**Kick-off: travelling handling arm for forge and foundry cells**

We build and run our own handling cells in customers' forges and foundries. Hired cranes and fork trucks now move the hot castings between machines, which is slow and puts people close to the load. We need a heavy floor track that carries a six-axis jointed arm. We'll build 40 a year, and our own fitters will maintain them.

**Work**
- Payload 500 kg, its centre up to 360 mm in front of the tool face. Reach 2.8 m from the arm's upright axis to the wrist centre.
- Travel at least 4.6 m at 1.3 m/s or more, reached within a second under full load.
- The arm turns at least 160° each way from mid-range. The three main joints make at least 45°/s, the three wrist joints 90°/s.
- Tool face to ISO 9409-1-160.

**Site**
- The track, without the arm's sweep, fits a strip of floor 7.8 m by 2.0 m. The floor is C20/25 concrete, up to 10 mm out of level.
- The complete machine stays under 7.5 t.
- Scale and dropped tools fall everywhere. They must not land on the guides or on the drive's fixed running faces.
- Supply is 400 V three-phase, 15 kW. The control cabinet is a separate project and stands beside the track; its cables arrive at floor level near mid-travel.

**Safety and service**
- If control is lost at full speed with full load, the machine must stop itself at either end of the track, even with the drive still pushing.
- A fitter must be able to free any single arm joint to release a trapped person, but never by accident.
- Any motor must be changeable on site with the arm still on its track.

**Cost**
Aim for a works cost of €160,000 without the cabinet. Processes and suppliers are open.

---

**What half a tonne does to the joints**

I start at the tool and work back. The load's centre lies 360 mm before the flange and the flange 250 mm from the wrist centre, so axes 4 and 5 hold 500 × 9.81 × 0.61 = 2,990 N·m, about 3,030 with the hand's own weight. At the elbow the load alone gives 9.4 kN·m; with wrist and forearm I count 12.5. At the shoulder, stretched out, it is 500 × 9.81 × 3.0 m = 14.7 kN·m, and the arm's own weight brings that to about 26.

No reducer I want to pay for carries 26 kN·m all day, and holding it by current would eat into a 15 kW supply. So a spring balancer pulls on the lower arm behind the shoulder. Two nested coil springs give 155 N/mm together: 27 kN with the arm upright and 64 kN at 85° forward, where the lever is 209 mm. That is 13 kN·m. By my sums of the link masses, axis 2 is left with at most 14.5 kN·m forward and 16.2 bent over backward.

The cost aim argues against seven different motors. One large motor serves the track and axes 1 to 4, and a small one serves axes 5 and 6. Both are shut and uncooled, so I allow 16 kPa in the air gap. A rotor of 120 × 150 then gives 54 N·m, and I rate it at 50. The small one, 76 × 80, gives 11.6. With 85% through a cycloidal reducer:

- Axis 2: 50 × 384 × 0.85 = 16.3 kN·m against 16.2.
- Axis 3: 50 × 305 × 0.85 = 13.0 against 12.5.
- Axis 4: the gears decide. A 2,400 N·m reducer and a 38:50 spur pair give 3,160 N·m against 3,030.
- Axis 5: 3,030 / (332 × 0.85) = 10.7 N·m at the motor. Its reducer bears 3,100.

The reducers' main bearings are the joints' only bearings at axes 1, 2, 3 and 6, so the lower arm can stand on one side. Motor 4 lies beside the forearm and leaves the tube shaft open for cables. Load and wrist bend that shaft with about 10 kN·m at the front bearing, where it is 130 outside and 70 inside: 51 N/mm², before the notch of the 1.6 mm fillet there, whose fatigue I still have to work out.

The large links are ductile iron, sand-cast. At 40 a year a pattern pays, and cores give the lower arm a hollow section with walls of about 20 mm, which a weldment would need many curved plates to match. Each casting is machined only at its seats and holes.

**Guides that nothing can fall on**

Rails on top of the bed are easy to machine but catch everything. Bellows would cover them, but hot scale burns through cloth and dropped tools tear it. So the rails stand on the outer sides of the beams, under a steel tread 1,050 wide. The tread reaches 525 from the middle, the rails 503 and the rack's teeth 520.

The price is that the load hangs beside the beams. With the arm stretched sideways, about 32 kN·m tips the carriage. Over rails 953 apart that is 34 kN, and with half the 3,750 kg moving weight one side carries 52 kN. A 304.8 × 101.6 × 12.7 box beam between feet 1,560 apart sags 0.2 mm under it. The load acts 87 mm outside the beam's middle and tries to roll it, so a box cross member ties the beams at each pair of feet. Eight size 65 blocks carry the carriage; the worst one sees about 22 kN.

A cast bed would be stiffer still, but a 6.7 m pattern and casting don't fit the cost aim. Stock box section does. Welding pulls it out of true, so rails and racks sit on welded-on bars that are ground after the frame is stress-relieved. Each beam is two 3,360 lengths, which with the end stops stays inside the 7.8 m strip, and a ledge bridges the butt weld. Ground shims at the blocks take up the difference in width between bed and carriage. The carriage is welded from plate: a 38 mm deck, two 51 mm cheeks, gussets and end ribs.

**Moving and stopping four tonnes**

A ball screw loses at once: 80 mm thick and 6 m long, it whips below 500 rpm, and 1.3 m/s at 40 mm lead needs 1,950. I use a module 4 rack and a 32-tooth pinion on a 15:1 right-angle gearbox. I round the moving 3,750 kg up to 4,000, and the drive's inertia adds about 950, so 1.5 m/s in one second takes 7.4 kN. The drive gives 7 kN steadily and 14 at peak; the peak puts 896 N·m on a 1,000 N·m gearbox.

A runaway brings ½ × 4,950 × 1.5² = 5.6 kJ, and the pushing drive adds 14 kN × 0.07 m = 1 kJ. Two hydraulic buffers at each end take 3.3 kJ apiece, of their 4. Over 70 mm that is 47 kN on average, and about 59 at peak if they work at 80%. Buffers of 3.5 kJ would do for 4,000 kg, but at 4,550, which a count of the pieces allows, each has to take 3.6. They sit 715 out from the middle, so far that the end plate alone would yield at its outer screws, so two ribs back it. With them it bears the 72 kN that a buffer can give at 215 N/mm². At the near end two adjustable shock absorbers on the carriage help. I limit them to 20 kN each, because their lugs are 19 mm plate.

**Cables that bend and twist**

Six cables run from sockets in the floor trough through an energy chain to the carriage. They bend at 131 mm, which is 8.7 diameters for the 15 mm power cables, rated for 7.5. One thick cable for two motors would not bend that tightly, so axes 1 to 3 have one each. They cross the bed inside the deck, in a milled duct.

Axis 1 is hollow. The harness hangs free for about 1.2 m between its two clips, so half a turn twists it 150° a metre; robot cable rated for 360° takes that. At shoulder and elbow it rolls in a loop between clips, so nothing slides.

**Putting it together and keeping it going**

The bed is levelled on 20 screws over grouted floor plates. Then come racks, rails with blocks, tread, trough, carriage, end stops, drive and chain. The arm is built on a stand, lowered onto two 20 mm dowels and held by eight M24 bolts. Motors come out of their links singly, once the joint is propped. Motor 6 is the slow one, because its reducer and tool flange come out with it. A jacking screw in the balancer's cap takes the springs' load off the eye pin. The brake buttons lie sunk in a guard and work only while a key switch is held. With the cabinet's power off they would be dead. So each machine comes with a 24 V battery in a box, which hangs on its charger at the cell's fence. A fitter plugs it into the base panel in place of the signal cable. It feeds the release buttons alone, so no joint is freed before its button is pressed. The fitters test it at every service.

**Against the brief**

- Payload: not yet shown, even held still; a moving cycle is to be tested. Axis 2 has under 1% in hand bent backward, axis 5 about 2%, on link masses that are reckoned, not weighed. If the links weigh more, axis 2 needs a stronger balancer, and axis 5 a stronger reducer and motor.
- Reach: met, 2,797 mm at axis 2's 85° limit, 2.80 m as rounded.
- Travel and speed: met, 5.2 m and 1.5 m/s, within a second at peak force.
- Turning: met, 180° each way.
- Joint speeds: missed for full loads lifted in close succession; met with little load, 75, 50 and 55°/s, then 100, 100 and 160. Raising the full load at full stretch, axis 2 would need 14.5 kN·m × 0.873 rad/s / 0.85 = 14.9 kW from a 7 kW motor. Axis 3 (14.1 kW from 7) and axis 5 (6.2 from 2.5) are no better, so speed under full load is to be tested. Even the speeds you ask for need 13.4, 11.5 and 5.6 kW. A single short lift takes 44, 48 and 11 N·m from the motors, within their peaks of 100, 100 and 31, but lifts in close succession would overheat them, so there the speeds are missed. May the control slow these joints under full load, or do you want larger motors and a stronger supply? Their size would have to be worked out from your cycle.
- Tool face: met, eleven M12 threads and a 12 mm dowel hole on a 160 circle, pilot 100.
- Strip of floor: met, 7,010 mm over the buffers and 1,770 from the floor plates' edge to the end plates'.
- Floor: met for level, as the anchor studs leave 13 mm above their nuts. The hold of the site's anchors in C20/25 is to be tested.
- Mass: met by estimate. Arm 2,400, carriage 850 and bed 350 kg a metre give 5.6 t. A count piece by piece comes nearer 6.4 t. Both are under 7.5 t. If all the extra moves, that is 4.55 t with the load, and the buffers have 10% in hand, so I'll weigh the first machine.
- Falling scale: met for what falls straight down. Fine dust can pass the 1 mm gaps between tread panels; scrapers and seals must deal with it, to be tested. For the polyamide energy chain and its cables it is missed: they lie in an open trough, where hot scale can melt the chain and bare 400 V cables. A steel roof over the trough must leave the chain room to lift as it rolls. A closed steel chain weighs on its driver, and the cables that lie loose in the trough before it, or rise from it to the deck, still need steel covers. Which of the two it will be, and its shape, has to be worked out.
- Supply of 15 kW: missed if axes 2 and 3 raise the full load together at the speeds you ask for, 13.4 + 11.5 = 24.9 kW. The control must cap the sum, or the supply must grow; the rest is to be tested on a real cycle.
- Cabinet's cables: met, their sockets lie 93 mm above the floor, 0.3 to 1.1 m from mid-travel.
- Runaway stop: to be tested. The sums hold at both ends up to about 5.2 t of moving mass, load included. The stop reaches about 2 g, and whether a stretched arm's joints bear that must be shown. Sideways, axis 1 would see 2 × 32 = 64 kN·m against a peak of 18.7, so its brake must slip without harm or the buffers need a longer stroke; I must settle which before release.
- Brake release: met for all six joints, with the cabinet's 24 V or without it. A 24 W brake draws 1 A, so the battery's 2 Ah hold one joint free for up to two hours. The force to push a freed joint through its reducer is to be tested. A loaded joint can drop when freed, so it must be propped or slung first; the panel needs a plate that says so, which isn't in the model yet.
- Motor change: met by the layout; the time is to be tested.
- Cost: not costed; prices and hours must be added up before release. Two motor sizes, stock beams, plate parts and castings machined only at their seats and holes serve it.

The model that follows doesn't have larger joint motors, nor a shield for the chain and its cables, nor the base panel's warning plate, nor the battery box and its charger, which hang at the fence. The shield and the plate must be in, and the box in its place, before the machine is released. The joint speeds wait for your answer.

design.py (build123d, millimetres) builds the pieces and their assembly, and ends with product, the parts list, where each made piece names the folder of its shop programs. Its other words: bodies: what moves as one, the first standing still; joins: how the copies of a body hold; joints: a tree, each at 0 in the pose drawn; stops: copies that meet at the end of a range; loops: pins that close a linkage; couples: gears, screws, belts and cables; followers: pushed along until they touch; springs: their two ends; cables: drawn only; order: each copy with the way it comes from, and how far; show: about six seconds of the product at work; stands: false if it is held, hung or bolted down; mounted: what a wall, door or bench holds; pushed: stays until it is moved on; yearly: how many are made in a year; spec: the ratings, loads, sizes and flows of such a product; drives: what moves each axis; tools: tool points with their payload. Part 1 of 5:

FILE: design.py
"""A heavy floor track (robot travel axis) that carries a six-axis arm of 2.8 m reach."""

import math
from bisect import bisect
from collections import defaultdict, namedtuple
from contextlib import contextmanager
from functools import cache
from itertools import accumulate

from build123d import *


CUT = Mode.SUBTRACT
X, Y, Z = Vector(1, 0, 0), Vector(0, 1, 0), Vector(0, 0, 1)
SIDES = (-1, 1)  # the trough's side, the drive's side


def facing(way, x=0, y=0, z=0, across=None):
    """The plane through a point that looks along way."""
    return Plane((x, y, z), across or (Y if abs(way.X) > 0.5 else X), way)


def polar(r, angle):
    return r * math.cos(math.radians(angle)), r * math.sin(math.radians(angle))


def circle(count, d, first=0):
    return tuple(polar(d / 2, first + 360 * k / count) for k in range(count))


def grid(xs, ys):
    return tuple((x, y) for x in xs for y in ys)


def around(plane, r, angle, z, outward=False):
    """A place on a circle about a plane's normal, with x along the circle; it looks along the normal, or outward."""
    return Plane(plane.location * facing(Vector(polar(1, angle)) if outward else Z, *polar(r, angle), z, Vector(polar(1, angle + 90))).location)


class Bolts(namedtuple("Bolts", "at spots d length grip kind", defaults=["Screw"])):
    """A screwed joint. at: its face, looking toward the heads; grip: what lies under a head."""

    def on(self, plane):
        return self._replace(at=Plane(plane.location * self.at.location))

    @property
    def depth(self):
        return self.length - self.grip + 2 * PITCH[self.d]

    def planes(self, z=0):
        return [Plane(self.at.location * Pos(x, y, z)) for x, y in self.spots]


Seat = namedtuple("Seat", "at d height bore")  # a machined round of a casting: floor, diameter, wall, and what is cored inside it
Pad = namedtuple("Pad", "at length width")  # a machined flat of a casting

# ---- Standard sizes
PITCH = {3: 0.5, 4: 0.7, 5: 0.8, 6: 1, 8: 1.25, 10: 1.5, 12: 1.75, 16: 2, 20: 2.5, 24: 3, 25: 1.5, 36: 3}  # ISO 261; the last two are fine threads
CLEAR = {3: 3.4, 4: 4.5, 5: 5.5, 6: 6.6, 8: 9, 10: 11, 12: 13.5, 16: 17.5, 20: 22, 24: 26}  # ISO 273
SUNK = {4: 8.5, 6: 11, 8: 15, 10: 18, 12: 21, 16: 26}  # counterbores
HEAD = {3: 5.5, 4: 7, 5: 8.5, 6: 10, 8: 13, 10: 16, 12: 18, 16: 24, 20: 30}  # ISO 4762
KEY_AF = {3: 2.5, 4: 3, 5: 4, 6: 5, 8: 6, 10: 8, 12: 10, 16: 14, 20: 17}
LOW_KEY_AF = {4: 2.5, 5: 3, 6: 4, 8: 5}  # ISO 10642, ISO 7380
SLIP, TIGHT = 0.1, 0.03  # on the diameter: the play of a pilot, the interference of a press fit
LEAD = 0.8  # lead-in chamfers
BUSH_TIGHT, RUBBER_TIGHT = 0.09, 0.3  # the interference of a bronze bush, and of a seal or grommet
SQUEEZED = 0.77  # the depth of an O-ring's groove, in cords
SHIM = 4  # shims are ground to measure when they are fitted
STOCK = 4  # machining stock on castings
TOOLING_D, PLUG_THREAD = 9, 11  # holes by which a casting is screwed to the machine's table; those into a gear room take M10 x 1 plugs

# ---- Bed
BED_MID, MODULE = -2600, 3360  # two modules, butt-welded over the middle foot
BED_END = BED_MID + MODULE
FOOT_PITCH = 1560
STATIONS = [BED_MID + k * FOOT_PITCH for k in range(-2, 3)]
BEAM_W, BEAM_H, BEAM_WALL, BEAM_R = 101.6, 304.8, 12.7, 19
BEAM_FACE, BEAM_Z = 440, 140
BEAM_Y, BEAM_MID, BEAM_TOP = BEAM_FACE - BEAM_W / 2, BEAM_Z + BEAM_H / 2, BEAM_Z + BEAM_H
SPAN = 2 * (BEAM_FACE - BEAM_W)
CROSS_W, CROSS_H, CROSS_WALL, CROSS_R = 101.6, 203.2, 6.35, 12
PLATE = 25.4
FOOT_W, FOOT_Y = 300, (260, 640)
FLOOR_W, FLOOR_REACH = 210, 945
STUD_X, LEVEL_Y, ANCHOR_Y = (-68, 68), 585, 300
LEVEL_L, ANCHOR_L = 150, 170
STRIP_W, STRIP_H, STRIP_BAR, STRIP_Z = 60.325, 31.75, 38.1, 406  # its height over the rack's seat, and as rolled
BEARER_W, BEARER_H = 38.1, 17.462
TREAD_W, TREAD_T, TREAD_LIP, TREAD_R, TREAD_PITCH = 1050, 4.76, 28, 5, MODULE / 2
TREAD_L, TREAD_Z = TREAD_PITCH - 1, BEAM_TOP + BEARER_H
TREAD_BOLTS = Bolts(Plane.XY, grid((-780, 0, 780), (-BEAM_Y, BEAM_Y)), 5, 16, TREAD_T, "Countersunk screw")
RAIL_W, RAIL_H, RAIL_Z, RAIL_PITCH, RAIL_FIRST = 63, 53, 303, 160, 60  # size 65 profile rail
RAIL_SEAT, LEDGE_W, LEDGE_T, LEDGES = 10, 76.2, 15.875, 3  # the rail's seat stands so far off the beam, in bars that bridge its butt weld
LEDGE_L = 2 * MODULE // LEDGES
RUN_OUT_W, RUN_OUT_DEPTH = 5.2, 1  # the relief for the grinding wheel at the foot of a shoulder
RAIL_Y = BEAM_FACE + RAIL_SEAT
BLOCK_W, BLOCK_L, BLOCK_H, BLOCK_X = 126, 300, 90, (-470, -160, 160, 470)
BLOCK_BOLTS = Bolts(Plane.XY.offset(BLOCK_H), grid((-60, 60), (-38, 38)), 16, 50, 32)  # size 65 block: M16 on 76 x 120
SCRAPER_T, GREASE_WAY = 6.35, 5
SCRAPER_BOLTS = Bolts(Plane.XY, grid((-48, 48), (32, 72)), 6, 16, SCRAPER_T)
CAM_L, CAM_W, CAM_H, CAM_Z = 160, 25.4, 28.575, 226
CAM_BOLTS = Bolts(Plane.XY, grid((-50, 50), (0,)), 6, 20, 11)
BULKHEAD_H = 240
END_W, END_H, END_Z = 1650, 210, 400
END_BOLTS = Bolts(Plane.XY, grid((-270, -90, 90, 270), (340 - END_Z, 385 - END_Z)), 20, 50, PLATE)
STOP_RIB = [(-760, 0), (760, 0), (760, 8), (270, 115), (-270, 115), (-760, 8)]  # behind the end plates
STOP_RIB_Y = 90
# An overrun at 1.5 m/s brings 5.6 kJ (4,000 kg with the load, and 950 more for the drive's inertia), and 1 kJ more if the drive still pushes.
# The two hydraulic buffers at either end take that in 70 mm, at 59 kN each.
BUFFER_D, BUFFER_L, BUFFER_BODY, BUFFER_NOSE, BUFFER_Y = 170, 105, 128, 50, 715
BUFFER_BOLTS = Bolts(Plane.XY, circle(4, 150, 45), 8, 40, PLATE)
STROKE = -2 * BED_MID

# ---- Rack and pinion
BACKLASH = 0.1
Gear = namedtuple("Gear", "module teeth width backlash", defaults=[BACKLASH])
TRACK_PINION = Gear(4, 32, 30, 0.04)
RACK_W, RACK_H, RACK_TEETH, RACKS = 69.85, 31.75, 160, 3
RACK_L = RACK_TEETH * TRACK_PINION.module * math.pi
RACK_SCREWS, RACK_HOLE_Y = 8, 25
RACK_HOLES = [(k + 0.5) * RACK_L / RACK_SCREWS for k in range(RACK_SCREWS)]
RACK_LINE = RAIL_Y + RACK_W - TRACK_PINION.module
RACK_BOLTS = Bolts(Plane.XY.offset(RACK_H / 2), grid(RACK_HOLES, (RAIL_Y + RACK_HOLE_Y - RACK_LINE,)), 12, 50, STRIP_H)
PINION_R = TRACK_PINION.module * TRACK_PINION.teeth / 2
PINION_Y, PINION_Z, PINION_BORE, PINION_L = RACK_LINE + PINION_R, STRIP_Z - RACK_H / 2 - TRACK_PINION.width / 2, 50, 60

# ---- Trough and energy chain
TROUGH_W, TROUGH_H, TROUGH_Y, SHEET, SHEET_R = 150, 148, -835, 3.04, 3
TROUGH_L = FOOT_PITCH - 1
TROUGH_BOLTS = Bolts(Plane.XY, grid((70 - FOOT_PITCH / 2, FOOT_PITCH / 2 - 70), (-22, 22)), 6, 12, SHEET, "Button screw")
BRACKET_W, BRACKET_H, BRACKET_FOOT = 110, 154, 32
BRACKET_BOLTS = Bolts(Plane.XY, grid((-42, 42), (21,)), 6, 12, SHEET, "Button screw")
LINK, LINK_H, LINK_W, LINK_PLATE, LINK_PIN, LINK_TURN, LINK_LANE = 85, 50, 136, 6, 20, 36, 19
LOWER_RUN, BEND, UPPER_RUN, BEND_X = 31, 180 // LINK_TURN, 2, 337  # counted in pins
CHAIN_TURNS = [0] * LOWER_RUN + [LINK_TURN] * BEND + [0] * UPPER_RUN
CHAIN_X, CHAIN_Z = BEND_X - (LOWER_RUN + 1) * LINK, PLATE + SHEET + LINK_H / 2
CHAIN_TOP = CHAIN_Z + LINK / math.tan(math.radians(LINK_TURN / 2)) + LINK_H / 2
TOW_X = BEND_X - UPPER_RUN * LINK
DRIVER_T, DRIVER_R, DRIVER_W, DRIVER_LEG, DRIVER_TIP = 6.35, 11, 90, 62, 112
FIXED_END_BOLTS = Bolts(Plane.XY.offset(-LINK_H / 2), grid((10,), (-32, 32)), 5, 16, 5, "Stud")
MOVING_END_BOLTS = Bolts(facing(-Z, z=-LINK_H / 2), grid((LINK - 10,), (-32, 32)), 6, 20, DRIVER_T)
HOOD, HOOD_CUT_OUT, HOOD_ENTRY, REAR_ENTRY = (93, 43), (82, 35), 72, 28  # size 16 B connectors; the cable enters so far before or behind the flange
INSERT, REAR_HOOD = 14, 45  # how far each reaches behind the flange
SOCKET_BOLTS = Bolts(Plane.XY, grid((-51.5, 51.5), (-16, 16)), 4, 10, 5)
EARTH_STUD = Bolts(Plane.XY, ((0, 0),), 5, 16, 1, "Earth stud")
SUPPLY_SOCKETS = [facing(Y, x, TROUGH_W / 2, 68) for x in range(480, -361, -280)]  # in the feed trough's wall toward the bed
TROUGH_EARTH = facing(Z, 60, -60, SHEET)

# ---- Carriage
DECK_L, DECK_W, DECK_T, DECK_Z, DECK_HOLE = 1280, 1490, 38.1, 530, 520
DECK_UNDER = DECK_Z - DECK_T
THICK_PLATE, GROUND = 50.8, 50.5  # as rolled, and with one face ground
CHEEK_Y, CHEEK_Z, WINDOW_L, WINDOW_Z = RAIL_Y + BLOCK_H + SHIM, 210, 480, 368
CHEEK_OUT = CHEEK_Y + GROUND
RIB_T, END_RIB_T, RIB_W, RIB_H, GUSSET_X = 19.05, 31.75, 148, 200, 330
RISER = [(-430, -255), (-290, -400), (250, -400), (380, -255), (380, 255), (250, 400), (-290, 400), (-430, 255)]
DRIVER_BOLTS = Bolts(facing(-Y), grid((-25, 25), (-40,)), 8, 20, DRIVER_T)
SHOCK_X, SHOCK_Y, SHOCK_Z, SHOCK_D, SHOCK_NOSE, SHOCK_WEB = -420, 625, 65, 64, 160, 19.05
SHOCK_STROKE, SHOCK_GAP = 50, 35  # past the range: switch at 8, buffers at 15, shock absorbers at 35, all home at 85
SHOCK_FRONT = 24 + SHOCK_STROKE - SHOCK_NOSE
SHOCK_FOOT = (130, 100, 15.88)
SHOCK_BOLTS = Bolts(Plane.XY, grid((-46, 46), (-38, 38)), 10, 30, SHOCK_FOOT[2])
STRIKER_BOLTS = Bolts(Plane.XY, ((0, 0),), 20, 60, PLATE)
SENSOR_X, SENSOR_D = 590, 12
CAM_X = STROKE / 2 + SENSOR_X + CAM_L / 2 + 10  # from the bed's middle
GEARBOX_BOLTS = Bolts(Plane.XY, grid((-118, 118), (-58, 18)), 12, 35, 15)
GEARBOX_INPUT = facing(X, 140, 132, 115, -Y)
GEARBOX_RATIO, GEARBOX_SHAFT, GEARBOX_NECK = 15, 60, 100  # the neck carries the output bearing down to the pinion's hub
LUBRICATOR, DECK_PORT = (205, 570), (500, 660)
RETAINER_BOLTS = Bolts(facing(-Z, z=PINION_Z - DECK_Z), ((0, 0),), 6, 16, 4.76, "Countersunk screw")
# The chain's cables cross the tread inside the deck, in a duct that a steel pan closes, and come out on top through a gap in the riser
DUCT_X, DUCT_W, DUCT_Y, DUCT_DEPTH, RISER_GAP = -100, 110, (-680, -190), 26, 150
PAN_R, PAN_W, PAN_Y = 290, 170, -535
PAN_BOLTS = Bolts(facing(-Z), circle(6, 2 * PAN_R - 28, 30) + grid((DUCT_X - 71, DUCT_X + 71), (360, 515)), 6, 12, SHEET, "Button screw")
DECK_TOOLING = grid((-230, 230), (-330, 330))
# Each cable has a lane of the chain to itself, and is a shielded chain cable that is rated for bends of 7.5 diameters
Run = namedtuple("Run", "d lane connector entry")  # its diameter, its lane from the chain's middle, and where it enters its hoods, from their middle
POWER_D, DUCT_LANE, TWIN_ENTRY = 15, 16, 8
RUNS = {"track": Run(14, -2.5, "track", 0), "axis 1": Run(POWER_D, -1.5, "power 1", -TWIN_ENTRY), "axis 2": Run(POWER_D, -0.5, "power 1", TWIN_ENTRY),
        "axis 3": Run(POWER_D, 0.5, "power 2", -TWIN_ENTRY), "wrist": Run(POWER_D, 1.5, "power 2", TWIN_ENTRY), "signal": Run(14, 2.5, "signal", 0)}
PANEL_SOCKET_Y = {"power 1": -10, "power 2": -70, "signal": -130}
PANEL_CLIP_Y = {"axis 1": 26, "axis 2": -10, "axis 3": -46, "wrist": -82, "signal": PANEL_SOCKET_Y["signal"]}
# What is clipped to the deck: its diameter, and x, y and heading at each clip; -1 and 1 are the limit sensors' leads
UNDER_DECK = {"grease": (6, [(150, 570, 180)]), "crossing": (6, [(x, 710, 0) for x in (-450, 0, 430)])}  # beside the tread
DECK_RUNS = {**{run: (RUNS[run].d, [(610, y, 0)]) for run, y in PANEL_CLIP_Y.items()}, "track": (RUNS["track"].d, [(490, 200, 90)]),
             **{end: (6, [(570 + 25 * end, y, -90) for y in (480, 220)]) for end in SIDES}, **UNDER_DECK}
CLIP_T, BUNDLE = 1.8, 36
HARNESS_D, HARNESS_CLIP_L, HARNESS_CLIP_H = 40, 20, 42  # the clips of all six motor cables, at both ends of the length that axis 1 twists

# ---- Arm: link lengths, and the angles at which it stands
SHOULDER_X, SHOULDER_Z, LOWER_L, ELBOW_UP, FOREARM_L, HAND_L = 410, 780, 1075, 165, 1306, 250
ANGLE = {1: -60, 2: -17.5, 3: 42.5, 4: -35, 5: 55, 6: 0}
RANGE = {1: (-180, 180), 2: (-60, 85), 3: (-180, 60), 4: (-300, 300), 5: (-100, 100), 6: (-360, 360)}
BASE = Pos(0, 0, DECK_Z + GROUND)
FRAME = BASE * Rot(0, 0, 180 + ANGLE[1])
LOWER = FRAME * Pos(SHOULDER_X, 0, SHOULDER_Z) * Rot(0, ANGLE[2], 0)
UPPER = LOWER * Pos(0, 0, LOWER_L) * Rot(0, ANGLE[3], 0) * Pos(0, 0, ELBOW_UP)
TUBE = UPPER * Rot(ANGLE[4], 0, 0)
WRIST = TUBE * Pos(FOREARM_L, 0, 0)
TILT = WRIST * Rot(0, ANGLE[5], 0)

# ---- Servo motors: z = 0 is the mounting face, and the shaft points to -z
Ring = namedtuple("Ring", "bore d width")
Key = namedtuple("Key", "width height length sunk")  # DIN 6885 A
ORing = namedtuple("ORing", "at bore cord")  # at: the face that has its groove


class Motor(namedtuple("Motor", "name side length scallop spigot flange hole bolt tie tie_d shaft shaft_l key bearing seal stator rotor brake slots seat ledge shield_d rear_d")):
    """seat: the length by which the stator is bonded; ledge, shield_d and rear_d: the housing's bores behind it."""

    @property
    def overhang(self):
        """How far the potted end turns stand out of the stator's seat."""
        return (self.stator.width - self.seat) / 2

    @property
    def seat_z(self):
        return self.flange + 8

    @property
    def stator_z(self):
        return self.seat_z - self.overhang

    @property
    def shield_z(self):
        return self.seat_z + self.seat + max(6, self.overhang + WINDING_GAP)

    @property
    def brake_z(self):
        return self.shield_z + self.flange

    @property
    def encoder_z(self):
        return self.brake_z + self.brake.width

    @property
    def rotor_z(self):
        return self.seat_z + (self.seat - self.rotor.width) / 2

    @property
    def pad(self):
        return 2 * self.hole + self.bolt + 7

    @property
    def socket(self):
        return facing(X, self.side / 2, 0, self.brake_z + 5)

    @property
    def lid_ports(self):
        """The small motor can have its socket in the lid; the port that isn't used is plugged."""
        return [facing(Z, -34, 0, LID_T)] if self.name == "Small" else []

    @property
    def winding_recess(self):
        """In the flange, for end turns that overhang: its inner and outer radius, and its floor."""
        return self.ledge / 2 - 20, self.ledge / 2, self.stator_z - WINDING_GAP

    @property
    def lead_holes(self):
        """Diameter and places: one for each phase and one for the thermistor, between the brake and the housing's ledge."""
        return min((self.ledge - self.brake.d) / 2 - 1, 7), [polar((self.ledge + self.brake.d) / 4, angle) for angle in (-18, -6, 6, 18)]

    @property
    def o_ring(self):
        return ORing(facing(-Z), self.spigot + 8, 3)

    def shield_bolts(self, top, sunk=0):
        """Two screws through the housing's wall take the brake's torque from the shield."""
        r = self.shield_d / 2 - sunk
        return [Bolts(facing(Y * side, 0, side * r, top - self.flange / 2), ((0, 0),), self.tie_d, 2.5 * self.tie_d + 10, self.side / 2 - r, "Countersunk screw") for side in SIDES]

    @property
    def mount(self):
        return Bolts(Plane.XY, grid((-self.hole, self.hole), (-self.hole, self.hole)), self.bolt, 2.5 * self.bolt + 10, self.flange)

    @property
    def ties(self):
        a, b = self.tie
        return Bolts(facing(-Z, z=self.flange), grid((-a, a), (-b, b)), self.tie_d, 25, 25 - 2 * self.tie_d - 2)

    @property
    def lid(self):
        return self.ties._replace(at=Plane.XY.offset(self.length), length=16, grip=LID_T, kind="Countersunk screw")

    @property
    def brake_bolts(self):
        return Bolts(Plane.XY, circle(3, self.brake.d - 14, 60), self.tie_d, self.brake.width + 10, self.brake.width)


LID_T, SPIGOT_L, SOCKET_D, WAVE_H, WINDING_GAP = 6.35, 4, 25, 2, 3
Plug = namedtuple("Plug", "name nose flange collar d length")
M23, M40 = Plug("Motor", 18, 30, 3, 27, 64), Plug("Power", 32, 44, 11, 46, 90)
PLUGS = {"track": M40, **{f"axis {axis}": M40 if axis < 4 else M23 for axis in RANGE}}
LIGHT_BRAKES = ("track", "axis 4")  # these slip before the gears behind them reach their peak torque
# The large motor has 20 poles and an air gap of 120 x 150: at the 16 kPa that a shut, uncooled motor bears for long, that gives 54 N m.
# The small one has 10 poles and an air gap of 76 x 80, which gives 11.6 N m.
LARGE = Motor("Large", 175, 284, 42, 114, 24, 71, 12, (77, 35), 6, 28, 50, Key(8, 7, 36, 4), Ring(30, 62, 16), Ring(30, 47, 7), Ring(122, 156, 168), Ring(40, 120, 150), Ring(22, 120, 40),
              slots=24, seat=150, ledge=148, shield_d=155, rear_d=158)
SMALL = Motor("Small", 120, 188, 30, 80, 20, 47, 8, (52, 23), 4, 19, 42, Key(6, 6, 20, 3.5), Ring(20, 47, 14), Ring(20, 35, 6), Ring(78, 104, 92), Ring(28, 76, 80), Ring(18, 80, 25),
              slots=12, seat=80, ledge=96, shield_d=100, rear_d=103)
ROTOR_HUB, ROTOR_RIM, ROTOR_SPOKE, ROTOR_SPOKES = 7, 10, 7, 5  # what the windows leave of the large rotor's laminations
ENCODER, ENCODER_HUB = Ring(12, 37, 24), Ring(12, 20, 24)  # its own gears count 4,096 turns, with or without power
ENCODER_BOLTS = Bolts(Plane.XY, circle(2, 45, 90), 3, 8, 3)
PINION_KEY, BRAKE_KEY = Key(14, 9, 50, 5.5), SMALL.key
DECK_GROMMET, ARM_GROMMET, CAP_GROMMET = Ring(18, 50, DECK_T), Ring(54, 68, 22), Ring(28, 40, 14)

# ---- Cycloidal reducers: z = 0 is the carrier's output face, and the motor lies toward +z
Reducer = namedtuple("Reducer", "d body carrier bore start flange length top gear_h gear_d case_bolts out_bolts ratio rated kg")


def reducer(d, body, carrier, bore, start, flange, length, top, gear_h, gear_d, case, out, *rating, sunk=0, from_behind=False, first=0.5):
    (count, pcd, size, long), (n, inner, m, screw, grip) = case, out
    face = Plane.XY.offset(flange[0]) if from_behind else facing(-Z, z=flange[1])
    return Reducer(d, body, carrier, bore, start, flange, length, top, gear_h, gear_d, Bolts(face, circle(count, pcd, 360 * first / count), size, long, flange[1] - flange[0] - sunk),
                   Bolts(Plane.XY if from_behind else facing(-Z), circle(n, inner, 180 / n), m, screw, grip), *rating)


REDUCER = {
    1: reducer(600, 484, 440, 130, 62, (170, 265), 273, 230, 18, 56, (20, 564, 16, 55), (18, 370, 20, 70, 40), 221, 9500, 210, sunk=65),
    2: reducer(540, 450, 380, 51, 12, (85, 130), 153, 140, 24, 50, (24, 495, 16, 70), (24, 300, 16, 60, 35), 384, 16300, 165),
    3: reducer(470, 390, 330, 50, 12, (75, 115), 130, 117, 20, 48, (24, 430, 16, 60), (24, 280, 16, 60, 35), 305, 13000, 106, first=0),
    4: reducer(224, 184, 152, 45, 8, (52, 72), 77, 62, 12, 44, (16, 206, 8, 35), (9, 120, 12, 35, 20), 81, 2400, 18),
    5: reducer(284, 240, 200, 34, 12, (62, 82), 84, 75, 10, 28, (16, 263, 10, 35), (12, 170, 10, 90, 75), 61, 3100, 30, from_behind=True),
    6: reducer(186, 150, 124, 33, 8, (47, 65), 70, 55, 10, 32, (8, 168, 8, 60), (12, 76, 10, 25, 10), 126, 1000, 10),
}
PILOT = 6  # how deep a large carrier sits in its link
HUB_Y, ELBOW_Y, GEAR_4_X, TILT_Y, TOOL_T = -155, -270, -182, 91, 28
WHEEL_4, PINION_4, GEAR_4_PILOT = Gear(5, 50, 44, 0.015), Gear(5, 38, 44, 0.015), 6
PINION_PINS = Bolts(Plane.XY, circle(3, 120), 10, 32, REDUCER[4].out_bolts.grip, "Spring pin")
WHEEL_5, IDLER_5, PINION_5 = Gear(2.5, 98, 20), Gear(2.5, 34, 20), Gear(2.5, 18, 20)
WHEEL_5_BORE, WHEEL_5_HUB, WHEEL_5_KEY, CIRCLIP = 25, 9, Key(8, 7, 28, 4), Ring(23.9, 31, 1.2)  # DIN 471
MOTOR_4_Y = WHEEL_4.module * (WHEEL_4.teeth + PINION_4.teeth) / 2
DRAW_SCREW_D = 10  # the fitting screw that draws that wheel onto its shaft
TRAIN_5, GEAR_5_Y = 184, 187  # the direction in which the gears of axis 5 lie, and their inner face
IDLER_R = WHEEL_5.module * (WHEEL_5.teeth + IDLER_5.teeth) / 2
IDLER_AT, MOTOR_5_AT = polar(IDLER_R, TRAIN_5), polar(IDLER_R + WHEEL_5.module * (IDLER_5.teeth + PINION_5.teeth) / 2, TRAIN_5)
# each in the coordinates of the link that carries it
CASE = {1: facing(Z, z=135), 2: facing(Y, SHOULDER_X, HUB_Y, SHOULDER_Z), 3: facing(Y, 0, ELBOW_Y, -ELBOW_UP), 4: facing(X, GEAR_4_X, MOTOR_4_Y), 5: facing(Y, y=TILT_Y), 6: facing(-X, HAND_L - TOOL_T)}
CARRIER = {**CASE, 2: facing(Y, y=HUB_Y), 3: facing(Y, 0, ELBOW_Y, LOWER_L)}
MOTOR = {1: facing(Z, 35, 175, 455, -Y), 2: facing(Y, SHOULDER_X, 155, SHOULDER_Z, -X), 3: facing(Y, 50, -50, -240, -X), 4: facing(X, -78, MOTOR_4_Y, 0, -Z),
         5: facing(-Y, MOTOR_5_AT[0], 165, MOTOR_5_AT[1], -X), 6: facing(-X, 128, 0, 0, -Y)}
SIZE = {axis: LARGE if axis < 5 else SMALL for axis in MOTOR}
# Axes 2 and 3 end a degree or two past their range: a lug of the lower arm meets a damper on a block under the reducer's case screws
Stop = namedtuple("Stop", "piece middle screws lugs lug_half")  # angles about the reducer
STOPS = {2: Stop("Shoulder stop", 90, 4, (-43, 198), 11), 3: Stop("Elbow stop", -30, 5, (90,), 15.5)}
LUG_GAP = 20  # between a stop lug and the reducer's flange, for the screw heads
DAMPER_D, DAMPER_H, DAMPER_THREAD = 30, 12, Bolts(Plane.XY, ((0, 0),), 8, 10, 0)

# ---- Base
BASE_FOOT = [(-425, -215, 60), (-230, -395, 150), (450, -395, 20), (450, 395, 20), (-230, 395, 150), (-425, 215, 60)]
BASE_FOOT_H, BOX_X, BOX_W, BOX_H, BOX_WALL = 82, (425, 780), 760, 192, 16
BASE_BOLTS = Bolts(Plane.XY, circle(4, 730, 37.5) + circle(4, 730, 52.5), 24, 100, 59, "Bolt")
BASE_PINS, PIN_D, PIN_L, PIN_HOLE = grid((-120,), (-340, 340)), 20, 50, 30
STOP_PIVOT, STOP_TILT, STOP_RIM = facing(-Y, 35, -355, 40), 12, 116  # the stop pin of axis 1 tilts aside, so that the frame can go a full turn
STOP_FOOT, STOP_HIP, STOP_NECK, STOP_HEAD = 30, (36, 85), (22, 262), (30, 307)  # half widths, and heights over the pivot
STOP_AXLE = Bolts(STOP_PIVOT.offset(-62), ((0, 0),), 20, 100, 110, "Spring pin")
MASTER_SEATS = [facing(Z, x, 362, 96) for x in (-70, 70)]  # for the gauge on which the tool flange is set down to zero all six axes
PANEL = facing(X, BOX_X[1], 0, BOX_H / 2)
PANEL_W, PANEL_H, GASKET_T = 700, 170, 2
PANEL_BOLTS = Bolts(Plane.XY, grid((-335, -112, 112, 335), (-74, 74)), 6, 16, SHEET + 0.85 * GASKET_T)
BOARD_L, BOARD_W, BOARD_T, BOARD_X, STANDOFF = 140, 90, 1.6, (-235, 235), 12
BOARD_BOLTS = Bolts(Plane.XY, grid((-65, 0, 65), (-40, 40)), 3, 8, BOARD_T)
AXIS_SOCKETS = dict(zip(RANGE, range(-50, 51, 20)))  # along both boards
BUTTON_D, BUTTONS, GUARD_T = 12, grid((-35, 0, 35), (-17.5, 17.5)), 12.7  # the panel faces away
GUARD, KEY_SWITCH = facing(Z, 85, 18, SHEET), facing(Z, 85, -38, SHEET)
GUARD_BOLTS = Bolts(Plane.XY, grid((-17.5, 17.5), (0,)), 4, 20, GUARD_T)
SWITCH_SEATS = [*(Plane(GUARD.location * Pos(x, y)) for x, y in BUTTONS), KEY_SWITCH]
PANEL_SOCKETS = {run: facing(Z, x, 0, SHEET, Y) for run, x in PANEL_SOCKET_Y.items()}
PANEL_EARTH, INSERT_END = facing(-Z, 135, -40), SHEET - INSERT
DUCT_FLOOR = 25
BASE_CLIP = facing(Z, 435, 0, DUCT_FLOOR, -X)  # in the cable duct, and screwed from under the foot
BASE_CLIP_BOLTS = Bolts(facing(-Z), ((0, 0),), 8, 35, DUCT_FLOOR)

# ---- Frame and balancer
FRAME_Z, FRAME_T, FRAME_D, SHOULDER_D = 400, 50, 590, 560
TOWER = [(125, -105, 15), (125, 75, 15), (-82, 75, 12), (-82, 215, 12), (-150, 215, 60), (-262, 90, 120), (-262, -105, 15)]
WELL = [(103, -83, 15), (103, 53, 15), (-104, 53, 30), (-104, 193, 12), (-142, 193, 40), (-240, 82, 100), (-240, -83, 15)]
TOWER_Z, CENTRE_SEAL_Z = 770, 423
# The balancer pulls beside the shoulder and twists the web under it. So the web is a box, cored through two mouths on its far side, joined to the tower and braced to the disc
WEB_Y, WEB_WALL = 18, 30
WEB_FAR_WALL = [(150, 545), (225, 545, 14), (225, FRAME_Z + 24), (420, FRAME_Z + 24), (480, 485), (480, 530), (150, 700)]
WEB_BRACE = [(150, -150), (250, -150, 30), (430, -WEB_Y, 20), (380, 40, 20), (150, 40)]
SHOULDER_RIM = SHOULDER_D / 2 + 8
SHOULDER_CLIP = around(CASE[2], SHOULDER_RIM + 1, 240, 119, True)
# A bracket on the tower's rim holds the harness upright in the mouth of the well, just clear of the plug of motor 1
STAY, STAY_W, STAY_FOOT, STAY_LEG = facing(Z, -20, -HARNESS_CLIP_H, TOWER_Z), 60, 60, 46
STAY_BOLTS = Bolts(Plane.XY, grid((-18, 18), (11 - STAY_FOOT,)), 6, 16, DRIVER_T)
STAY_CLIP = facing(Y, z=-22, across=Z)
STAY_CLIP_BOLTS = BASE_CLIP_BOLTS._replace(length=20, grip=DRIVER_T)
DOG = [(-20, 316), (20, 316), (20, 356), (75, 404), (75, 426), (-75, 426), (-75, 404), (-20, 356)]  # it meets the stop pin 2 degrees past each end of axis 1
TRUNNION, EYE = Vector(-415, -300, 655), Vector(-215, -300, -15)  # on the frame, on the lower arm
CRADLE, EAR_T, EAR_R = 195, 50, 60  # from the balancer's middle to each ear
BALL, BALL_RACE, BALL_ROOM = Ring(50, 66, 35), Ring(66, 75, 28), 64  # GE 50 spherical bearings, of the trunnions and the rod's eye
RACE_DEPTH, EYE_BOSS = (BALL.width + BALL_RACE.width) / 2, 96
BUSH, WIPER, GUIDE_BAND = Ring(60, 70, 40), Ring(60, 70, 7), Ring(319.3, 324.3, 15)  # they guide the rod at both ends
BRACKET_FACE = facing(-Y, TRUNNION.X, TRUNNION.Y - CRADLE, TRUNNION.Z)
CRADLE_BOLTS = Bolts(Plane.XY, grid((145, 205, 265), (-218, -148)), 20, 80, THICK_PLATE)
CRADLE_PINS, EYE_SEAT = grid((145, 265), (-183,)), 90
EYE_BOLTS = Bolts(facing(-Y, EYE.X, EYE.Y + EYE_SEAT, EYE.Z), ((0, 0),), 16, 140, EYE_SEAT + BALL.width / 2 + 10)
CAN_D, CAN_BORE, CAN_X, CAP_D, CAP_RIM, RING_L = 343, 324.5, (-110, 520), 390, 23, 63
CAP_BOLTS = Bolts(Plane.XY, circle(12, 367, 15), 10, 30, 13)
ROD_L, ROD_NECK, PISTON_T, SPRING_SEAT, HEAD_T, BAND_Z = 630, 72, 30, 510, 30, -21
SPRING_STEP, SPRING_PILOT, VENT = 10, 8, (0, -60)  # the step centres the outer spring and carries the inner one, which the pilot centres
ROD_THREAD = Bolts(Plane.XY.offset(ROD_L), ((0, 0),), 36, 50, 0)  # the eye is screwed up against its shoulder, to three times the pull
PISTON_BOLTS = Bolts(facing(-Z), ((0, 0),), 24, 60, PISTON_T - 5, "Bolt")
Spring = namedtuple("Spring", "wire d coils free step")
# 155 N/mm: 27 kN upright, 64 kN at full reach. Ground bar, coiled hot, with ground ends, shot-peened and preset
OUTER_SPRING, INNER_SPRING = Spring(34.925, 305, 7, 760, 0), Spring(25.4, 228, 10, 740, SPRING_STEP)
JACK_THREAD = Bolts(Plane.XY.offset(83), ((0, 0),), 16, 18, 0)  # a jacking screw in the cap takes the springs' load off the eye pin
PULL = (LOWER * Pos(EYE)).position - (FRAME * Pos(TRUNNION)).position
BALANCER = Plane((FRAME * Pos(TRUNNION)).position, Plane(FRAME).y_dir, PULL).location  # z along the rod, x along the trunnions
ROD_END = PULL.length - ROD_NECK - ROD_L
SPRING_L = SPRING_SEAT - ROD_END - 5

# ---- Lower arm: along it, rear and front edge, far and near side, fullness, widest line
LOWER_ROWS = [(-270, -270, 270, -260, -165, 6, -210), (130, -210, 275, -266, -165, 6, -212), (230, -112, 278, -292, -165, 6, -218), (300, -90, 265, -325, -165, 6, -224),
              (380, -112, 238, -350, -165, 6, -228), (500, -160, 208, -368, -165, 6, -230), (640, -210, 205, -372, -165, 6, -230), (800, -244, 208, -372, -165, 6, -230),
              (930, -260, 215, -372, -165, 6, -230), (1310, -240, 232, -372, -165, 6, -230)]
LOWER_WALL, HUB_R, ELBOW_R = 20, 270, 235
LOWER_DISH = {2: 226, 3: 196}  # radii of the hollows on its far side
LOWER_WINDOW, LOWER_PORT, LOWER_PADS = (-12, 745), (34, 262), (108, 130)  # the pads by their angle about the elbow
LOWER_CLIPS = [around(CARRIER[2], 300, 300, 2), around(CARRIER[3], 360, 70, 107)]
LOWER_THREADS = Bolts(facing(Y, y=-164), ((203, -246), (3, -303)), 8, 8, 0)
LOWER_BOSSES = Bolts(facing(Y, y=-153), ((170, -372), (25, -376), (160, -522), (5, -522)), 12, 16, 0)  # for dress packs

# ---- Arm housing and forearm
GEAR_CASE_X, GEAR_CASE_R, GEAR_CASE_WALL, NOSE_X, BOWL_D = (-222, -82), (149, 132), 16, 316, 510
FRONT_BEARING, REAR_BEARING, TUBE_SEAL, SLEEVE_SEAL = Ring(130, 180, 32), Ring(120, 165, 29), Ring(150, 180, 12), Ring(130, 160, 12)  # 32926, 32924
FRONT_BEARING_X, REAR_BEARING_X = 268, -150
TUBE_FILLET, CONE_CORNER = 1.6, 2  # the tube shaft is bent most at the front bearing's shoulder, where it is thick and has a ground radius
TUBE_D, TUBE_BORE, TUBE_END, NECK_X, SPIGOT_D = 160, 70, 645, 895, 130
WHEEL_PINS = Bolts(Plane.XY, circle(12, 96)[::6], 12, 50, 32, "Spring pin")
WHEEL_BOLTS = WHEEL_PINS._replace(spots=tuple(spot for spot in circle(12, 96) if spot not in WHEEL_PINS.spots), kind="Screw")
TUBE_BOLTS = Bolts(facing(-X, TUBE_END), circle(12, 186, 15), 12, 40, 20)
NECK_BOLTS = Bolts(facing(-X, NECK_X), circle(12, 192, 15), 12, 40, 20)
GEAR_COVER_T, GEAR_FACE_W = 15.88, 2 * GEAR_CASE_R[0] + 6  # the cover's milled face stays clear of the threads of reducer 3
GEAR_COVER_BOLTS = Bolts(Plane.XY, tuple(polar(GEAR_CASE_R[0] - 8, a) for a in (85, 132, 180, 228, 275))
                         + tuple((MOTOR_4_Y + x, y) for x, y in (polar(GEAR_CASE_R[1] - 8, a) for a in (-80, -27, 27, 80))), 6, 25, GEAR_COVER_T)
CABLE_CAP_D, CABLE_CAP_L = 220, 97
CAP_PORT = facing(Y, 0, 97, 42)
ELBOW_CLIP = around(CASE[3], 227, 140, 211, True)
CABLE_CAP_BOLTS = Bolts(Plane.XY, circle(4, 186, 45), 6, 30, 23)

# ---- Wrist
NECK = NECK_X - FOREARM_L
NECK_RIB, NECK_RIB_Y = [(-392, 85), (-392, 106, 8), (-358, 135, 20), (-300, 139), (-300, 85)], (24, 54)
WRIST_ROWS = [(-398, -100, 100, -100, 100, 2, 0), (-370, -118, 122, -112, 112, 2.5, 0), (-335, -146, 155, -134, 134, 3.5, 0), (-295, -160, 170, -146, 146, 5, 0),
              (-150, -160, 170, -146, 146, 6, 0), (140, -160, 170, -140, 140, 6, 0)]
FORK, FORK_X, GEAR_FACE, CABLE_FACE, COVER_H, COVER_R = 100, -138, 185, -168, 40, (178, 104)
WRIST_COVER_BOLTS = Bolts(Plane.XY, tuple(polar(COVER_R[0] - 10, a) for a in (-125, -75, -25, 25, 75, 125))
                          + tuple((MOTOR_5_AT[0] + x, y - MOTOR_5_AT[1]) for x, y in (polar(COVER_R[1] - 10, a) for a in (85, 148, 212, 275))), 8, 35, 22)
CABLE_COVER = [(112, -112, 111), (112, 112, 111), (-328, 112, 55), (-328, -118, 45)]
CABLE_COVER_BOLTS = Bolts(Plane.XY, ((100, 0), (0, 100), (0, -100), (-140, 100), (-140, -103), (-280, 96), (-318, -15), (-265, -107)), 5, 12, SHEET)
TILT_BEARING, TILT_BEARING_Y, IDLER_BEARING = Ring(100, 150, 24), -106, Ring(17, 40, 12)  # 6020, 6203
TILT_R, TILT_ROOM, TILT_PILOT, PIVOT_D, PIVOT_BORE, ADAPTER_PILOT = 118, 128, 4, 96, 60, 152
PIVOT_L = TILT_BEARING.width - TILT_BEARING_Y - TILT_Y + 7
PIVOT_BOLTS = Bolts(Plane.XY, circle(6, 80), 8, 50, 37)
IDLER_SUNK, IDLER_FOOT = 5, 9
IDLER_BOLTS = Bolts(facing(Y, IDLER_AT[0], GEAR_FACE - IDLER_SUNK, IDLER_AT[1]), ((0, 0),), 10, 35, IDLER_FOOT + IDLER_BEARING.width + 2)
TOOL_D, TOOL_PILOT, TOOL_PIN = 200, 100, 12  # ISO 9409-1-160-11-M12
TOOL_HOLES = circle(12, 160)
TOOL_BOLTS = Bolts(Plane.XY.offset(TOOL_T), TOOL_HOLES[1:], 12, TOOL_T - 5, 0)


# ======== Features that many pieces share

def outline(points):
    """A polygon; a third number rounds that corner."""
    with BuildSketch() as sketch:
        Polygon(*[p[:2] for p in points], align=None)
        for x, y, radius in (p for p in points if len(p) > 2):
            fillet(sketch.vertices().sort_by_distance((x, y, 0))[0], radius)
    return sketch.sketch


def slab(shape, z0, z1, at=Plane.XY, mode=Mode.ADD, edge=0):
    """Extrudes a sketch or an outline from z0 to z1, with its two rims rounded by edge."""
    sketch = outline(shape) if isinstance(shape, list) else shape
    with BuildPart() as prism:
        extrude(at.offset(z0) * sketch, z1 - z0, dir=at.z_dir)
        if edge:
            rims = prism.edges().group_by(Axis(at.origin, at.z_dir))
            fillet(rims[0] + rims[-1], edge)
    add(prism.part, mode=mode)


def oblong(x0, x1, y0, y1, *radius):
    return [(x0, y0, *radius), (x1, y0, *radius), (x1, y1, *radius), (x0, y1, *radius)]


def centred(length, width, *radius):
    return oblong(-length / 2, length / 2, -width / 2, width / 2, *radius)


def turned(points, at=Plane.XY, mode=Mode.ADD):
    """Revolves a profile of (radius, z) about the plane's normal."""
    revolve(Plane(at.origin, at.x_dir, -at.y_dir) * outline(points), Axis(at.origin, at.z_dir), mode=mode)


def disc(d, z0, z1, at=Plane.XY, mode=Mode.ADD, spots=((0, 0),)):
    add([Solid.make_cylinder(d / 2, z1 - z0, Plane(at.location * Pos(x, y, z0))) for x, y in spots], mode=mode)


def stepped(z, steps, at=Plane.XY, mode=Mode.ADD, lead=LEAD):
    """A shaft, or with CUT a bore: (diameter, up to z) steps from z, with a lead-in on every outer corner."""
    way = 1 if mode == Mode.ADD else -1
    sizes, points = [-way * math.inf, *(d for d, _ in steps), -way * math.inf], [(0, z)]
    for k, (d, to) in enumerate(steps):
        first, last = (way * (d - other) > 2 * lead + 0.2 for other in (sizes[k], sizes[k + 2]))
        points += [(d / 2 - way * lead, z), (d / 2, z + lead)] if first else [(d / 2, z)]
        points += [(d / 2, to - lead), (d / 2 - way * lead, to)] if last else [(d / 2, to)]
        z = to
    turned([*points, (0, z)], at, mode)


def holes(profile, planes):
    with BuildPart() as tool:
        turned(profile)
    add([plane * tool.part for plane in planes], mode=CUT)


def clearance(bolts, top=None):
    """The holes that the screws pass, with their countersinks, or with counterbores up to top."""
    r, grip = CLEAR[bolts.d] / 2, bolts.grip
    if bolts.kind == "Countersunk screw":
        mouth = [(r, grip - 1.12 * bolts.d + r), (1.12 * bolts.d, grip), (0, grip)]
    else:
        mouth = [(r, grip), (SUNK[bolts.d] / 2, grip), (SUNK[bolts.d] / 2, top), (0, top)] if top else [(r, grip), (0, grip)]
    holes([(0, 0), (r, 0), *mouth], bolts.planes())


def tapped(bolts, through=None):
    """The screws' threads: through a wall of that thickness, or blind with the tap drill's point."""
    r, core, floor = bolts.d / 2, (bolts.d - PITCH[bolts.d]) / 2, -bolts.depth - 2 * PITCH[bolts.d]
    end = [(r, -through), (0, -through)] if through else [(r, -bolts.depth), (core, -bolts.depth), (core, floor), (0, floor - 0.6 * core)]
    holes([(0, 0), (r, 0), *end], bolts.planes())


def one_thread(at, d, length):
    return Bolts(at, ((0, 0),), d, length, 0)


def stud_holes(bolts):
    """Clinch studs are pressed into the sheet under the joint's face."""
    holes([(0, 0), (bolts.d / 2, 0), (bolts.d / 2, -SHEET), (0, -SHEET)], bolts.planes())


def dowel_holes(d, planes):
    holes([(0, 0), (d / 2, 0), (d / 2, -PIN_HOLE), (PIN_D / 2 - 0.25, -PIN_HOLE), (0, -PIN_HOLE - 0.6 * (PIN_D / 2 - 0.25))], planes)


def pin_holes(pins, blind=False):
    """Drilled holes for spring pins: through what lies on the joint's face, or blind under it."""
    r, floor = pins.d / 2, pins.grip - pins.length - 2
    holes([(0, 0), (r, 0), *([(r, floor), (0, floor - 0.6 * r)] if blind else [(r, pins.grip), (0, pins.grip)])], pins.planes())


def sector(inner, outer, middle, half):
    """A part of a ring, half degrees each way from the direction middle."""
    with BuildSketch() as sketch:
        with Locations(Rot(0, 0, middle + 180)):
            Circle(outer)
            Circle(inner, mode=CUT)
        Polygon((0, 0), *(polar(2 * outer, middle + side * half) for side in SIDES), align=None, mode=Mode.INTERSECT)
    return sketch.sketch


def groove(ring):
    turned(oblong(ring.bore / 2, ring.bore / 2 + 1.4 * ring.cord, -SQUEEZED * ring.cord, 0), ring.at, CUT)


def clip_bolts(d):
    return Bolts(Plane.XY, ((0, d / 2 + 10),), 6, 12, CLIP_T, "Button screw")


def cored(seats):
    """What the cores leave free of each seat: all but its stock."""
    for seat in seats:
        if isinstance(seat, Seat) and seat.height > STOCK and seat.d > 40:
            disc(seat.d - 2 * STOCK, STOCK if seat.bore < seat.d else -STOCK, seat.height + STOCK, seat.at, CUT)
        if isinstance(seat, Seat) and seat.height > STOCK and 0 < seat.bore < seat.d - 2 * STOCK:
            disc(seat.bore, -2, STOCK, seat.at, CUT)


def machined(seats):
    for seat in seats:
        if isinstance(seat, Pad):
            slab(centred(seat.length, seat.width), 0, STOCK, seat.at, CUT)
        elif seat.height > STOCK:
            r, h = seat.d / 2, seat.height
            turned([(0, 0), (r, 0), (r, h - LEAD), (r + LEAD, h), (0, h)], seat.at, CUT)
        else:
            disc(seat.d, 0, seat.height, seat.at, CUT)


def motor_pad(axis, height):
    slab(centred(SIZE[axis].pad, SIZE[axis].pad, 10), -height, STOCK, MOTOR[axis])


def motor_seats(axis, wall):
    m = SIZE[axis]
    return [Pad(MOTOR[axis], m.pad + 1, m.pad + 1), Seat(MOTOR[axis].offset(-wall), m.spigot, wall, m.spigot)]


def reversed_at(plane, z):
    return Plane(plane.offset(z).origin, plane.x_dir, -plane.z_dir)


def key_seat(key, d, z):
    """A shaft's keyway, on its +x side, from z upward."""
    with BuildSketch() as slot:
        SlotOverall(key.length, key.width, rotation=90)
    slab(slot.sketch, -key.sunk, 1, facing(X, d / 2, 0, z + key.length / 2), CUT)


def keyway_top(key, d):
    return d / 2 + key.height - key.sunk + 0.3


def keyway(key, d, z0, z1):
    slab(oblong(0, keyway_top(key, d), -key.width / 2, key.width / 2), z0, z1, mode=CUT)


def pitch_radius(gear):
    return gear.module * gear.teeth / 2


def teeth(gear):
    """Involute teeth of 20 degrees from z = 0, one of them on +x."""
    r, pressure = pitch_radius(gear), math.radians(20)
    base, root, tip = r * math.cos(pressure), r - 1.25 * gear.module, r + gear.module
    involute = lambda a: math.tan(a) - a
    flank = lambda at: math.degrees(math.pi / 2 / gear.teeth - gear.backlash / 2 / r + involute(pressure) - involute(math.acos(min(base / at, 1))))
    edges, step, form = [], 360 / gear.teeth, max(base, root + 0.4 * gear.module)
    # Below the involute lies the fillet that the hob's corner sweeps.
    corner = lambda at: min(0.22 * gear.module + (at - root) / 2, 0.33 * gear.module) + gear.backlash / 2
    swept = lambda at: step / 2 - math.degrees(math.acos(root / at) + (corner(at) - math.sqrt(at * at - root * root)) / r)
    half = lambda at: flank(at) if at >= form else swept(at)
    curves = [[root + (form - root) * k for k in (0, 0.12, 0.45)] + [form], [form + (tip - form) * k for k in (0, 0.15, 0.4, 0.7, 1)]]
    for k in range(gear.teeth):
        spot = lambda at, side, tooth=k: Vector(*polar(at, tooth * step + side * half(at)))
        edges += [Edge.make_spline([spot(at, side) for at in radii]) for side in SIDES for radii in curves]
        edges.append(Edge.make_three_point_arc(spot(tip, -1), spot(tip, 0), spot(tip, 1)))
        edges.append(Edge.make_three_point_arc(spot(root, 1), spot(root, 0, k + 0.5), spot(root, -1, k + 1)))
    extrude(Face(Wire(edges)), gear.width, dir=Z)


def gear_blank(gear, cut):
    """The toothed rim, or the plain one that the lathe leaves for the hob."""
    if cut:
        teeth(gear)
    else:
        disc(2 * (pitch_radius(gear) + gear.module), 0, gear.width)

# ======== Lofted bodies

def cross_section(x, y0, y1, z0, z1, n, mid):
    """The outline across X at x, widest at height mid. n: 2 an ellipse, 6 nearly square."""
    y, half, edges = (y0 + y1) / 2, (y1 - y0) / 2, []
    for high in (z1 - mid, z0 - mid):
        turns = [k * math.pi / 400 for k in range(401)]
        rise = [abs(math.sin(t)) ** (2 / n) if 0 < k < 400 else 0 for k, t in enumerate(turns)]
        fine = [Vector(x, y + half * math.copysign(abs(math.cos(t)) ** (2 / n), math.cos(t)), mid + high * r) for t, r in zip(turns, rise)]
        run = [0, *accumulate((b - a).length for a, b in zip(fine, fine[1:]))]
        spots = [(bisect(run, s := run[-1] * k / 12) - 1, s) for k in range(1, 12)]
        points = [fine[0], *(fine[i] + (fine[i + 1] - fine[i]) * ((s - run[i]) / (run[i + 1] - run[i])) for i, s in spots), fine[-1]]
        ways = [Z * math.copysign(run[-1] / 12, way * high) for way in (1, -1)]
        edges.append(Edge.make_spline(points, ways, parameters=list(range(13)), scale=False))
    return Wire(edges)


def barrel(row, depth, about):
    """Rows that close an end over depth, as a barrel about "y" or "z"."""
    x, y0, y1, z0, z1, n, mid = row
    y, rows = (y0 + y1) / 2, []
    for f in (0.12, 0.2, 0.3, 0.4, 0.5, 0.6, 0.7, 0.8, 0.87, 0.93, 0.97, 0.99, 1):
        fy, fz = (1, f) if about == "y" else (f, 1 - (1 - f) ** 4 * 0.5)
        rows.append((x + depth * (1 - math.sqrt(1 - f * f)), y + (y0 - y) * fy, y + (y1 - y) * fy, mid + (z0 - mid) * fz, mid + (z1 - mid) * fz, n, mid))
    return rows


def evenly(rows):
    """Rows at even steps, on curves that pass through the given ones and never overshoot them."""
    steps = [math.hypot(b[0] - a[0], max(abs(v - u) for u, v in zip(a[1:5], b[1:5]))) for a, b in zip(rows, rows[1:])]
    rates = [[(v - u) / h for u, v in zip(a, b)] for a, b, h in zip(rows, rows[1:], steps)]
    slopes = [rates[0], *([2 * p * q / (p + q) if p * q > 0 else 0 for p, q in zip(a, b)] for a, b in zip(rates, rates[1:])), rates[-1]]
    out, count = [], min(max(round(sum(steps) / 40), 12), 36)
    for i in range(count):
        s, k = i * sum(steps) / (count - 1), 0
        while k < len(steps) - 1 and s > steps[k]:
            s, k = s - steps[k], k + 1
        t, h = s / steps[k], steps[k]
        out.append([(1 + 2 * t) * (1 - t) ** 2 * a + t * (1 - t) ** 2 * h * p + t * t * (3 - 2 * t) * b + t * t * (t - 1) * h * q
                    for a, b, p, q in zip(rows[k], rows[k + 1], slopes[k], slopes[k + 1])])
    return out


def lofted(rows, start=None, end=None, at=Plane.XY, mode=Mode.ADD):
    """A smooth solid along X through rows (x, y0, y1, z0, z1, n, mid); start and end close it as barrels."""
    first, last = barrel(rows[0], *start) if start else rows[:1], barrel(rows[-1], -end[0], end[1])[::-1] if end else rows[-1:]
    add(Solid.make_loft([at * cross_section(*row) for row in evenly(first + rows[1:-1] + last)]), mode=mode)


# ======== Bed

def rail_bolts(start, length):
    return Bolts(Plane.XY, grid(range(start + RAIL_FIRST, start + length, RAIL_PITCH), (0,)), 12, 55, 32)


def beam_wall(side):
    """A module's outer face, at the rail's height and the end from which its holes are counted."""
    return facing(Y * side, MODULE * (side > 0), side * BEAM_W / 2, RAIL_Z - BEAM_MID, -X * side)


@cache
def make_beam(side):
    """One module of a long beam; the holes of rail and switch cams are in its outer wall."""
    with BuildPart() as beam:
        with BuildSketch(Plane.YZ):
            RectangleRounded(BEAM_W, BEAM_H, BEAM_R)
            RectangleRounded(BEAM_W - 2 * BEAM_WALL, BEAM_H - 2 * BEAM_WALL, BEAM_R - BEAM_WALL, mode=CUT)
        extrude(amount=MODULE)
        tapped(rail_bolts(0, MODULE).on(beam_wall(side)), BEAM_WALL)
        if side > 0:
            for x in (MODULE - CAM_X, CAM_X):
                tapped(CAM_BOLTS.on(facing(Y, x, BEAM_W / 2, CAM_Z - BEAM_MID)), BEAM_WALL)
    return beam.part


@cache
def make_cross_member():
    with BuildPart() as member:
        with BuildSketch(Plane.YZ):
            RectangleRounded(CROSS_W, CROSS_H, CROSS_R)
            RectangleRounded(CROSS_W - 2 * CROSS_WALL, CROSS_H - 2 * CROSS_WALL, CROSS_R - CROSS_WALL, mode=CUT)
        extrude(amount=SPAN / 2, both=True)
        disc(11, -CROSS_H / 2, CROSS_WALL - CROSS_H / 2, mode=CUT)  # vent
    return member.part


@cache
def make_rack_strip():
    """The rack hangs under z = 0, with its back against the shoulder; both faces are milled in the loose bar and ground on the welded bed."""
    with BuildPart() as strip:
        slab(oblong(0, STRIP_W, STRIP_H - STRIP_BAR, STRIP_H), 0, RACK_L, Plane.YZ)
        slab(oblong(RAIL_SEAT, STRIP_W, STRIP_H - STRIP_BAR, 0), 0, RACK_L, Plane.YZ, CUT)
        slab(oblong(RAIL_SEAT, RAIL_SEAT + RUN_OUT_W, 0, RUN_OUT_DEPTH), 0, RACK_L, Plane.YZ, CUT)
        with Locations(*grid(RACK_HOLES, (RAIL_SEAT + RACK_HOLE_Y,))):
            Hole(CLEAR[RACK_BOLTS.d] / 2)
    return strip.part


@cache
def make_rail_ledge():
    """The rail lies on z = 0 and stands on the shoulder; both faces are milled in the loose bar and ground on the welded bed."""
    with BuildPart() as ledge:
        slab(oblong(RAIL_W / 2 - LEDGE_W, RAIL_W / 2, -RAIL_SEAT, LEDGE_T - RAIL_SEAT), 0, LEDGE_L, Plane.YZ)
        slab(oblong(-RAIL_W / 2, RAIL_W / 2, 0, LEDGE_T), 0, LEDGE_L, Plane.YZ, CUT)
        slab(oblong(-RAIL_W / 2, RUN_OUT_W - RAIL_W / 2, -RUN_OUT_DEPTH, 0), 0, LEDGE_L, Plane.YZ, CUT)
        tapped(rail_bolts(0, LEDGE_L), RAIL_SEAT)
    return ledge.part


@cache
def make_tread_bearer():
    spots = tuple(((k + 0.5) * TREAD_PITCH + x, 0) for k in range(2) for x, y in TREAD_BOLTS.spots if y > 0)
    with BuildPart() as bearer:
        with BuildSketch():
            Rectangle(MODULE, BEARER_W, align=(Align.MIN, Align.CENTER))
        extrude(amount=-BEARER_H)
        tapped(TREAD_BOLTS._replace(spots=spots), BEARER_H)
    return bearer.part


def studs(y, d):
    return Bolts(Plane.XY.offset(PLATE), grid(STUD_X, (y,)), d, PLATE, 0)


@cache
def make_foot_plate():
    with BuildPart() as foot:
        extrude(outline(oblong(-FOOT_W / 2, FOOT_W / 2, *FOOT_Y, 6)), PLATE)
        tapped(studs(LEVEL_Y, 24), PLATE)
        with Locations(*studs(ANCHOR_Y, 20).spots):
            Hole(CLEAR[20] / 2)
    return foot.part


def trough_brackets(x, y):
    return [facing(Z, x, y + side * TROUGH_W / 2, PLATE, X * side) for side in SIDES]


def trough_fixings():
    """On a long floor plate: two brackets, and the ends of two lengths of trough."""
    ends = tuple((x - math.copysign(FOOT_PITCH / 2, x), y) for x, y in TROUGH_BOLTS.spots)
    return [*(BRACKET_BOLTS.on(place) for place in trough_brackets(0, -TROUGH_Y)), TROUGH_BOLTS._replace(spots=ends).on(facing(Z, 0, -TROUGH_Y, PLATE))]


@cache
def make_floor_plate(long):
    """It is grouted to the floor and held by two of the site's M20 anchors; the long one also carries the trough."""
    with BuildPart() as plate:
        extrude(outline(oblong(-FLOOR_W / 2, FLOOR_W / 2, FOOT_Y[0], FLOOR_REACH if long else FOOT_Y[1], 4)), PLATE)
        tapped(studs(ANCHOR_Y, 20), PLATE)
        with Locations(*studs(BEAM_FACE, 20).spots):
            Hole(CLEAR[20] / 2)
        for bolts in trough_fixings() if long else ():
            tapped(bolts)
    return plate.part


@cache
def make_bulkhead():
    with BuildPart() as bulkhead:
        with BuildSketch():
            Rectangle(SPAN, BULKHEAD_H)
        extrude(amount=PLATE)
        tapped(END_BOLTS.on(facing(Z, 0, END_Z - BEAM_MID, PLATE)), PLATE)
    return bulkhead.part


STRIKERS = [facing(Z, side * SHOCK_Y, DECK_Z + SHOCK_Z - END_Z) for side in SIDES]
BUFFERS = [facing(Z, side * BUFFER_Y) for side in SIDES]


@cache
def make_end_plate(ears):
    """The plate at the near end has two ears for the shock absorbers' strikers"""
    with BuildPart() as plate:
        with BuildSketch() as shape:
            Rectangle(END_W, END_H)
            if ears:
                with Locations(*[(place.origin.X, 0) for place in STRIKERS]):
                    Rectangle(160, STRIKERS[0].origin.Y + 50, align=(Align.CENTER, Align.MIN))
            fillet(shape.vertices(), 6)
            with Locations(*[place.origin for place in BUFFERS]):
                Circle(BUFFER_BODY / 2 + 1.5, mode=CUT)
        extrude(amount=PLATE)
        for bolts in [END_BOLTS, *(BUFFER_BOLTS.on(place) for place in BUFFERS), *(STRIKER_BOLTS.on(place) for place in STRIKERS if ears)]:
            clearance(bolts)
    return plate.part


@cache
def make_stop_rib():
    """Two of them let an end plate bear the 72 kN that each buffer can give, at 215 N/mm2."""
    with BuildPart() as rib:
        extrude(outline(STOP_RIB), RIB_T)
    return rib.part


@cache
def make_striker():
    with BuildPart() as striker:
        stepped(-(BED_END + SHOCK_X - SHOCK_NOSE - SHOCK_GAP), [(60, 0)], lead=2)
        tapped(STRIKER_BOLTS)
    return striker.part


@cache
def make_buffer():
    """The plunger's nose, its white boot, and the cylinder behind the flange; the nose lands wholly on the carriage's end rib."""
    with BuildPart() as buffer:
        turned([(0, -BUFFER_L), (BUFFER_NOSE / 2, -BUFFER_L), (BUFFER_NOSE / 2 + 3, 3 - BUFFER_L), (BUFFER_D / 2, 3 - BUFFER_L, 14), (BUFFER_D / 2, 0),
                (BUFFER_BODY / 2, 0), (BUFFER_BODY / 2, 145, 4), (0, 145)])
        tapped(BUFFER_BOLTS)
    return buffer.part


@cache
def make_switch_cam():
    with BuildPart() as cam:
        with BuildSketch():
            Rectangle(CAM_L, CAM_W)
        extrude(amount=CAM_H)
        clearance(CAM_BOLTS, CAM_H)
    return cam.part


def rail_section(play=0.0):
    half = [(RAIL_W / 2, -1 if play else 0), (RAIL_W / 2, 16), (RAIL_W / 2 - 8, 24), (RAIL_W / 2 - 8, 33), (RAIL_W / 2, 41), (RAIL_W / 2, RAIL_H - 5), (RAIL_W / 2 - 5, RAIL_H + play)]
    return [(y + play, z) for y, z in half] + [(-y - play, z) for y, z in half[::-1]]


@cache
def make_rail():
    """One of a side's two matched lengths. Their ground, marked ends butt on the middle of a ledge, whose shoulder lines them up."""
    with BuildPart() as rail:
        slab(rail_section(), 0, MODULE, Plane.YZ)
        clearance(rail_bolts(0, MODULE), RAIL_H)
    return rail.part


@cache
def make_guide_block():
    with BuildPart() as block:
        slab(oblong(-BLOCK_W / 2, BLOCK_W / 2, 15, BLOCK_H, 3), -BLOCK_L / 2, BLOCK_L / 2, Plane.YZ)
        slab(rail_section(0.04), -BLOCK_L, BLOCK_L, Plane.YZ, CUT)
        for bolts in block_threads():
            tapped(bolts)
        disc(GREASE_WAY, RAIL_H, BLOCK_H, mode=CUT)  # grease port
    return block.part


@cache
def make_block_shim():
    """It takes up what the welded bed and the welded carriage differ in width."""
    with BuildPart() as shim:
        extrude(outline(centred(160, 116, 4)), SHIM)
        clearance(BLOCK_BOLTS._replace(at=Plane.XY))
        Hole(GREASE_WAY)
    return shim.part


def block_end(end):
    return facing(X * end, end * BLOCK_L / 2, across=Y * end)
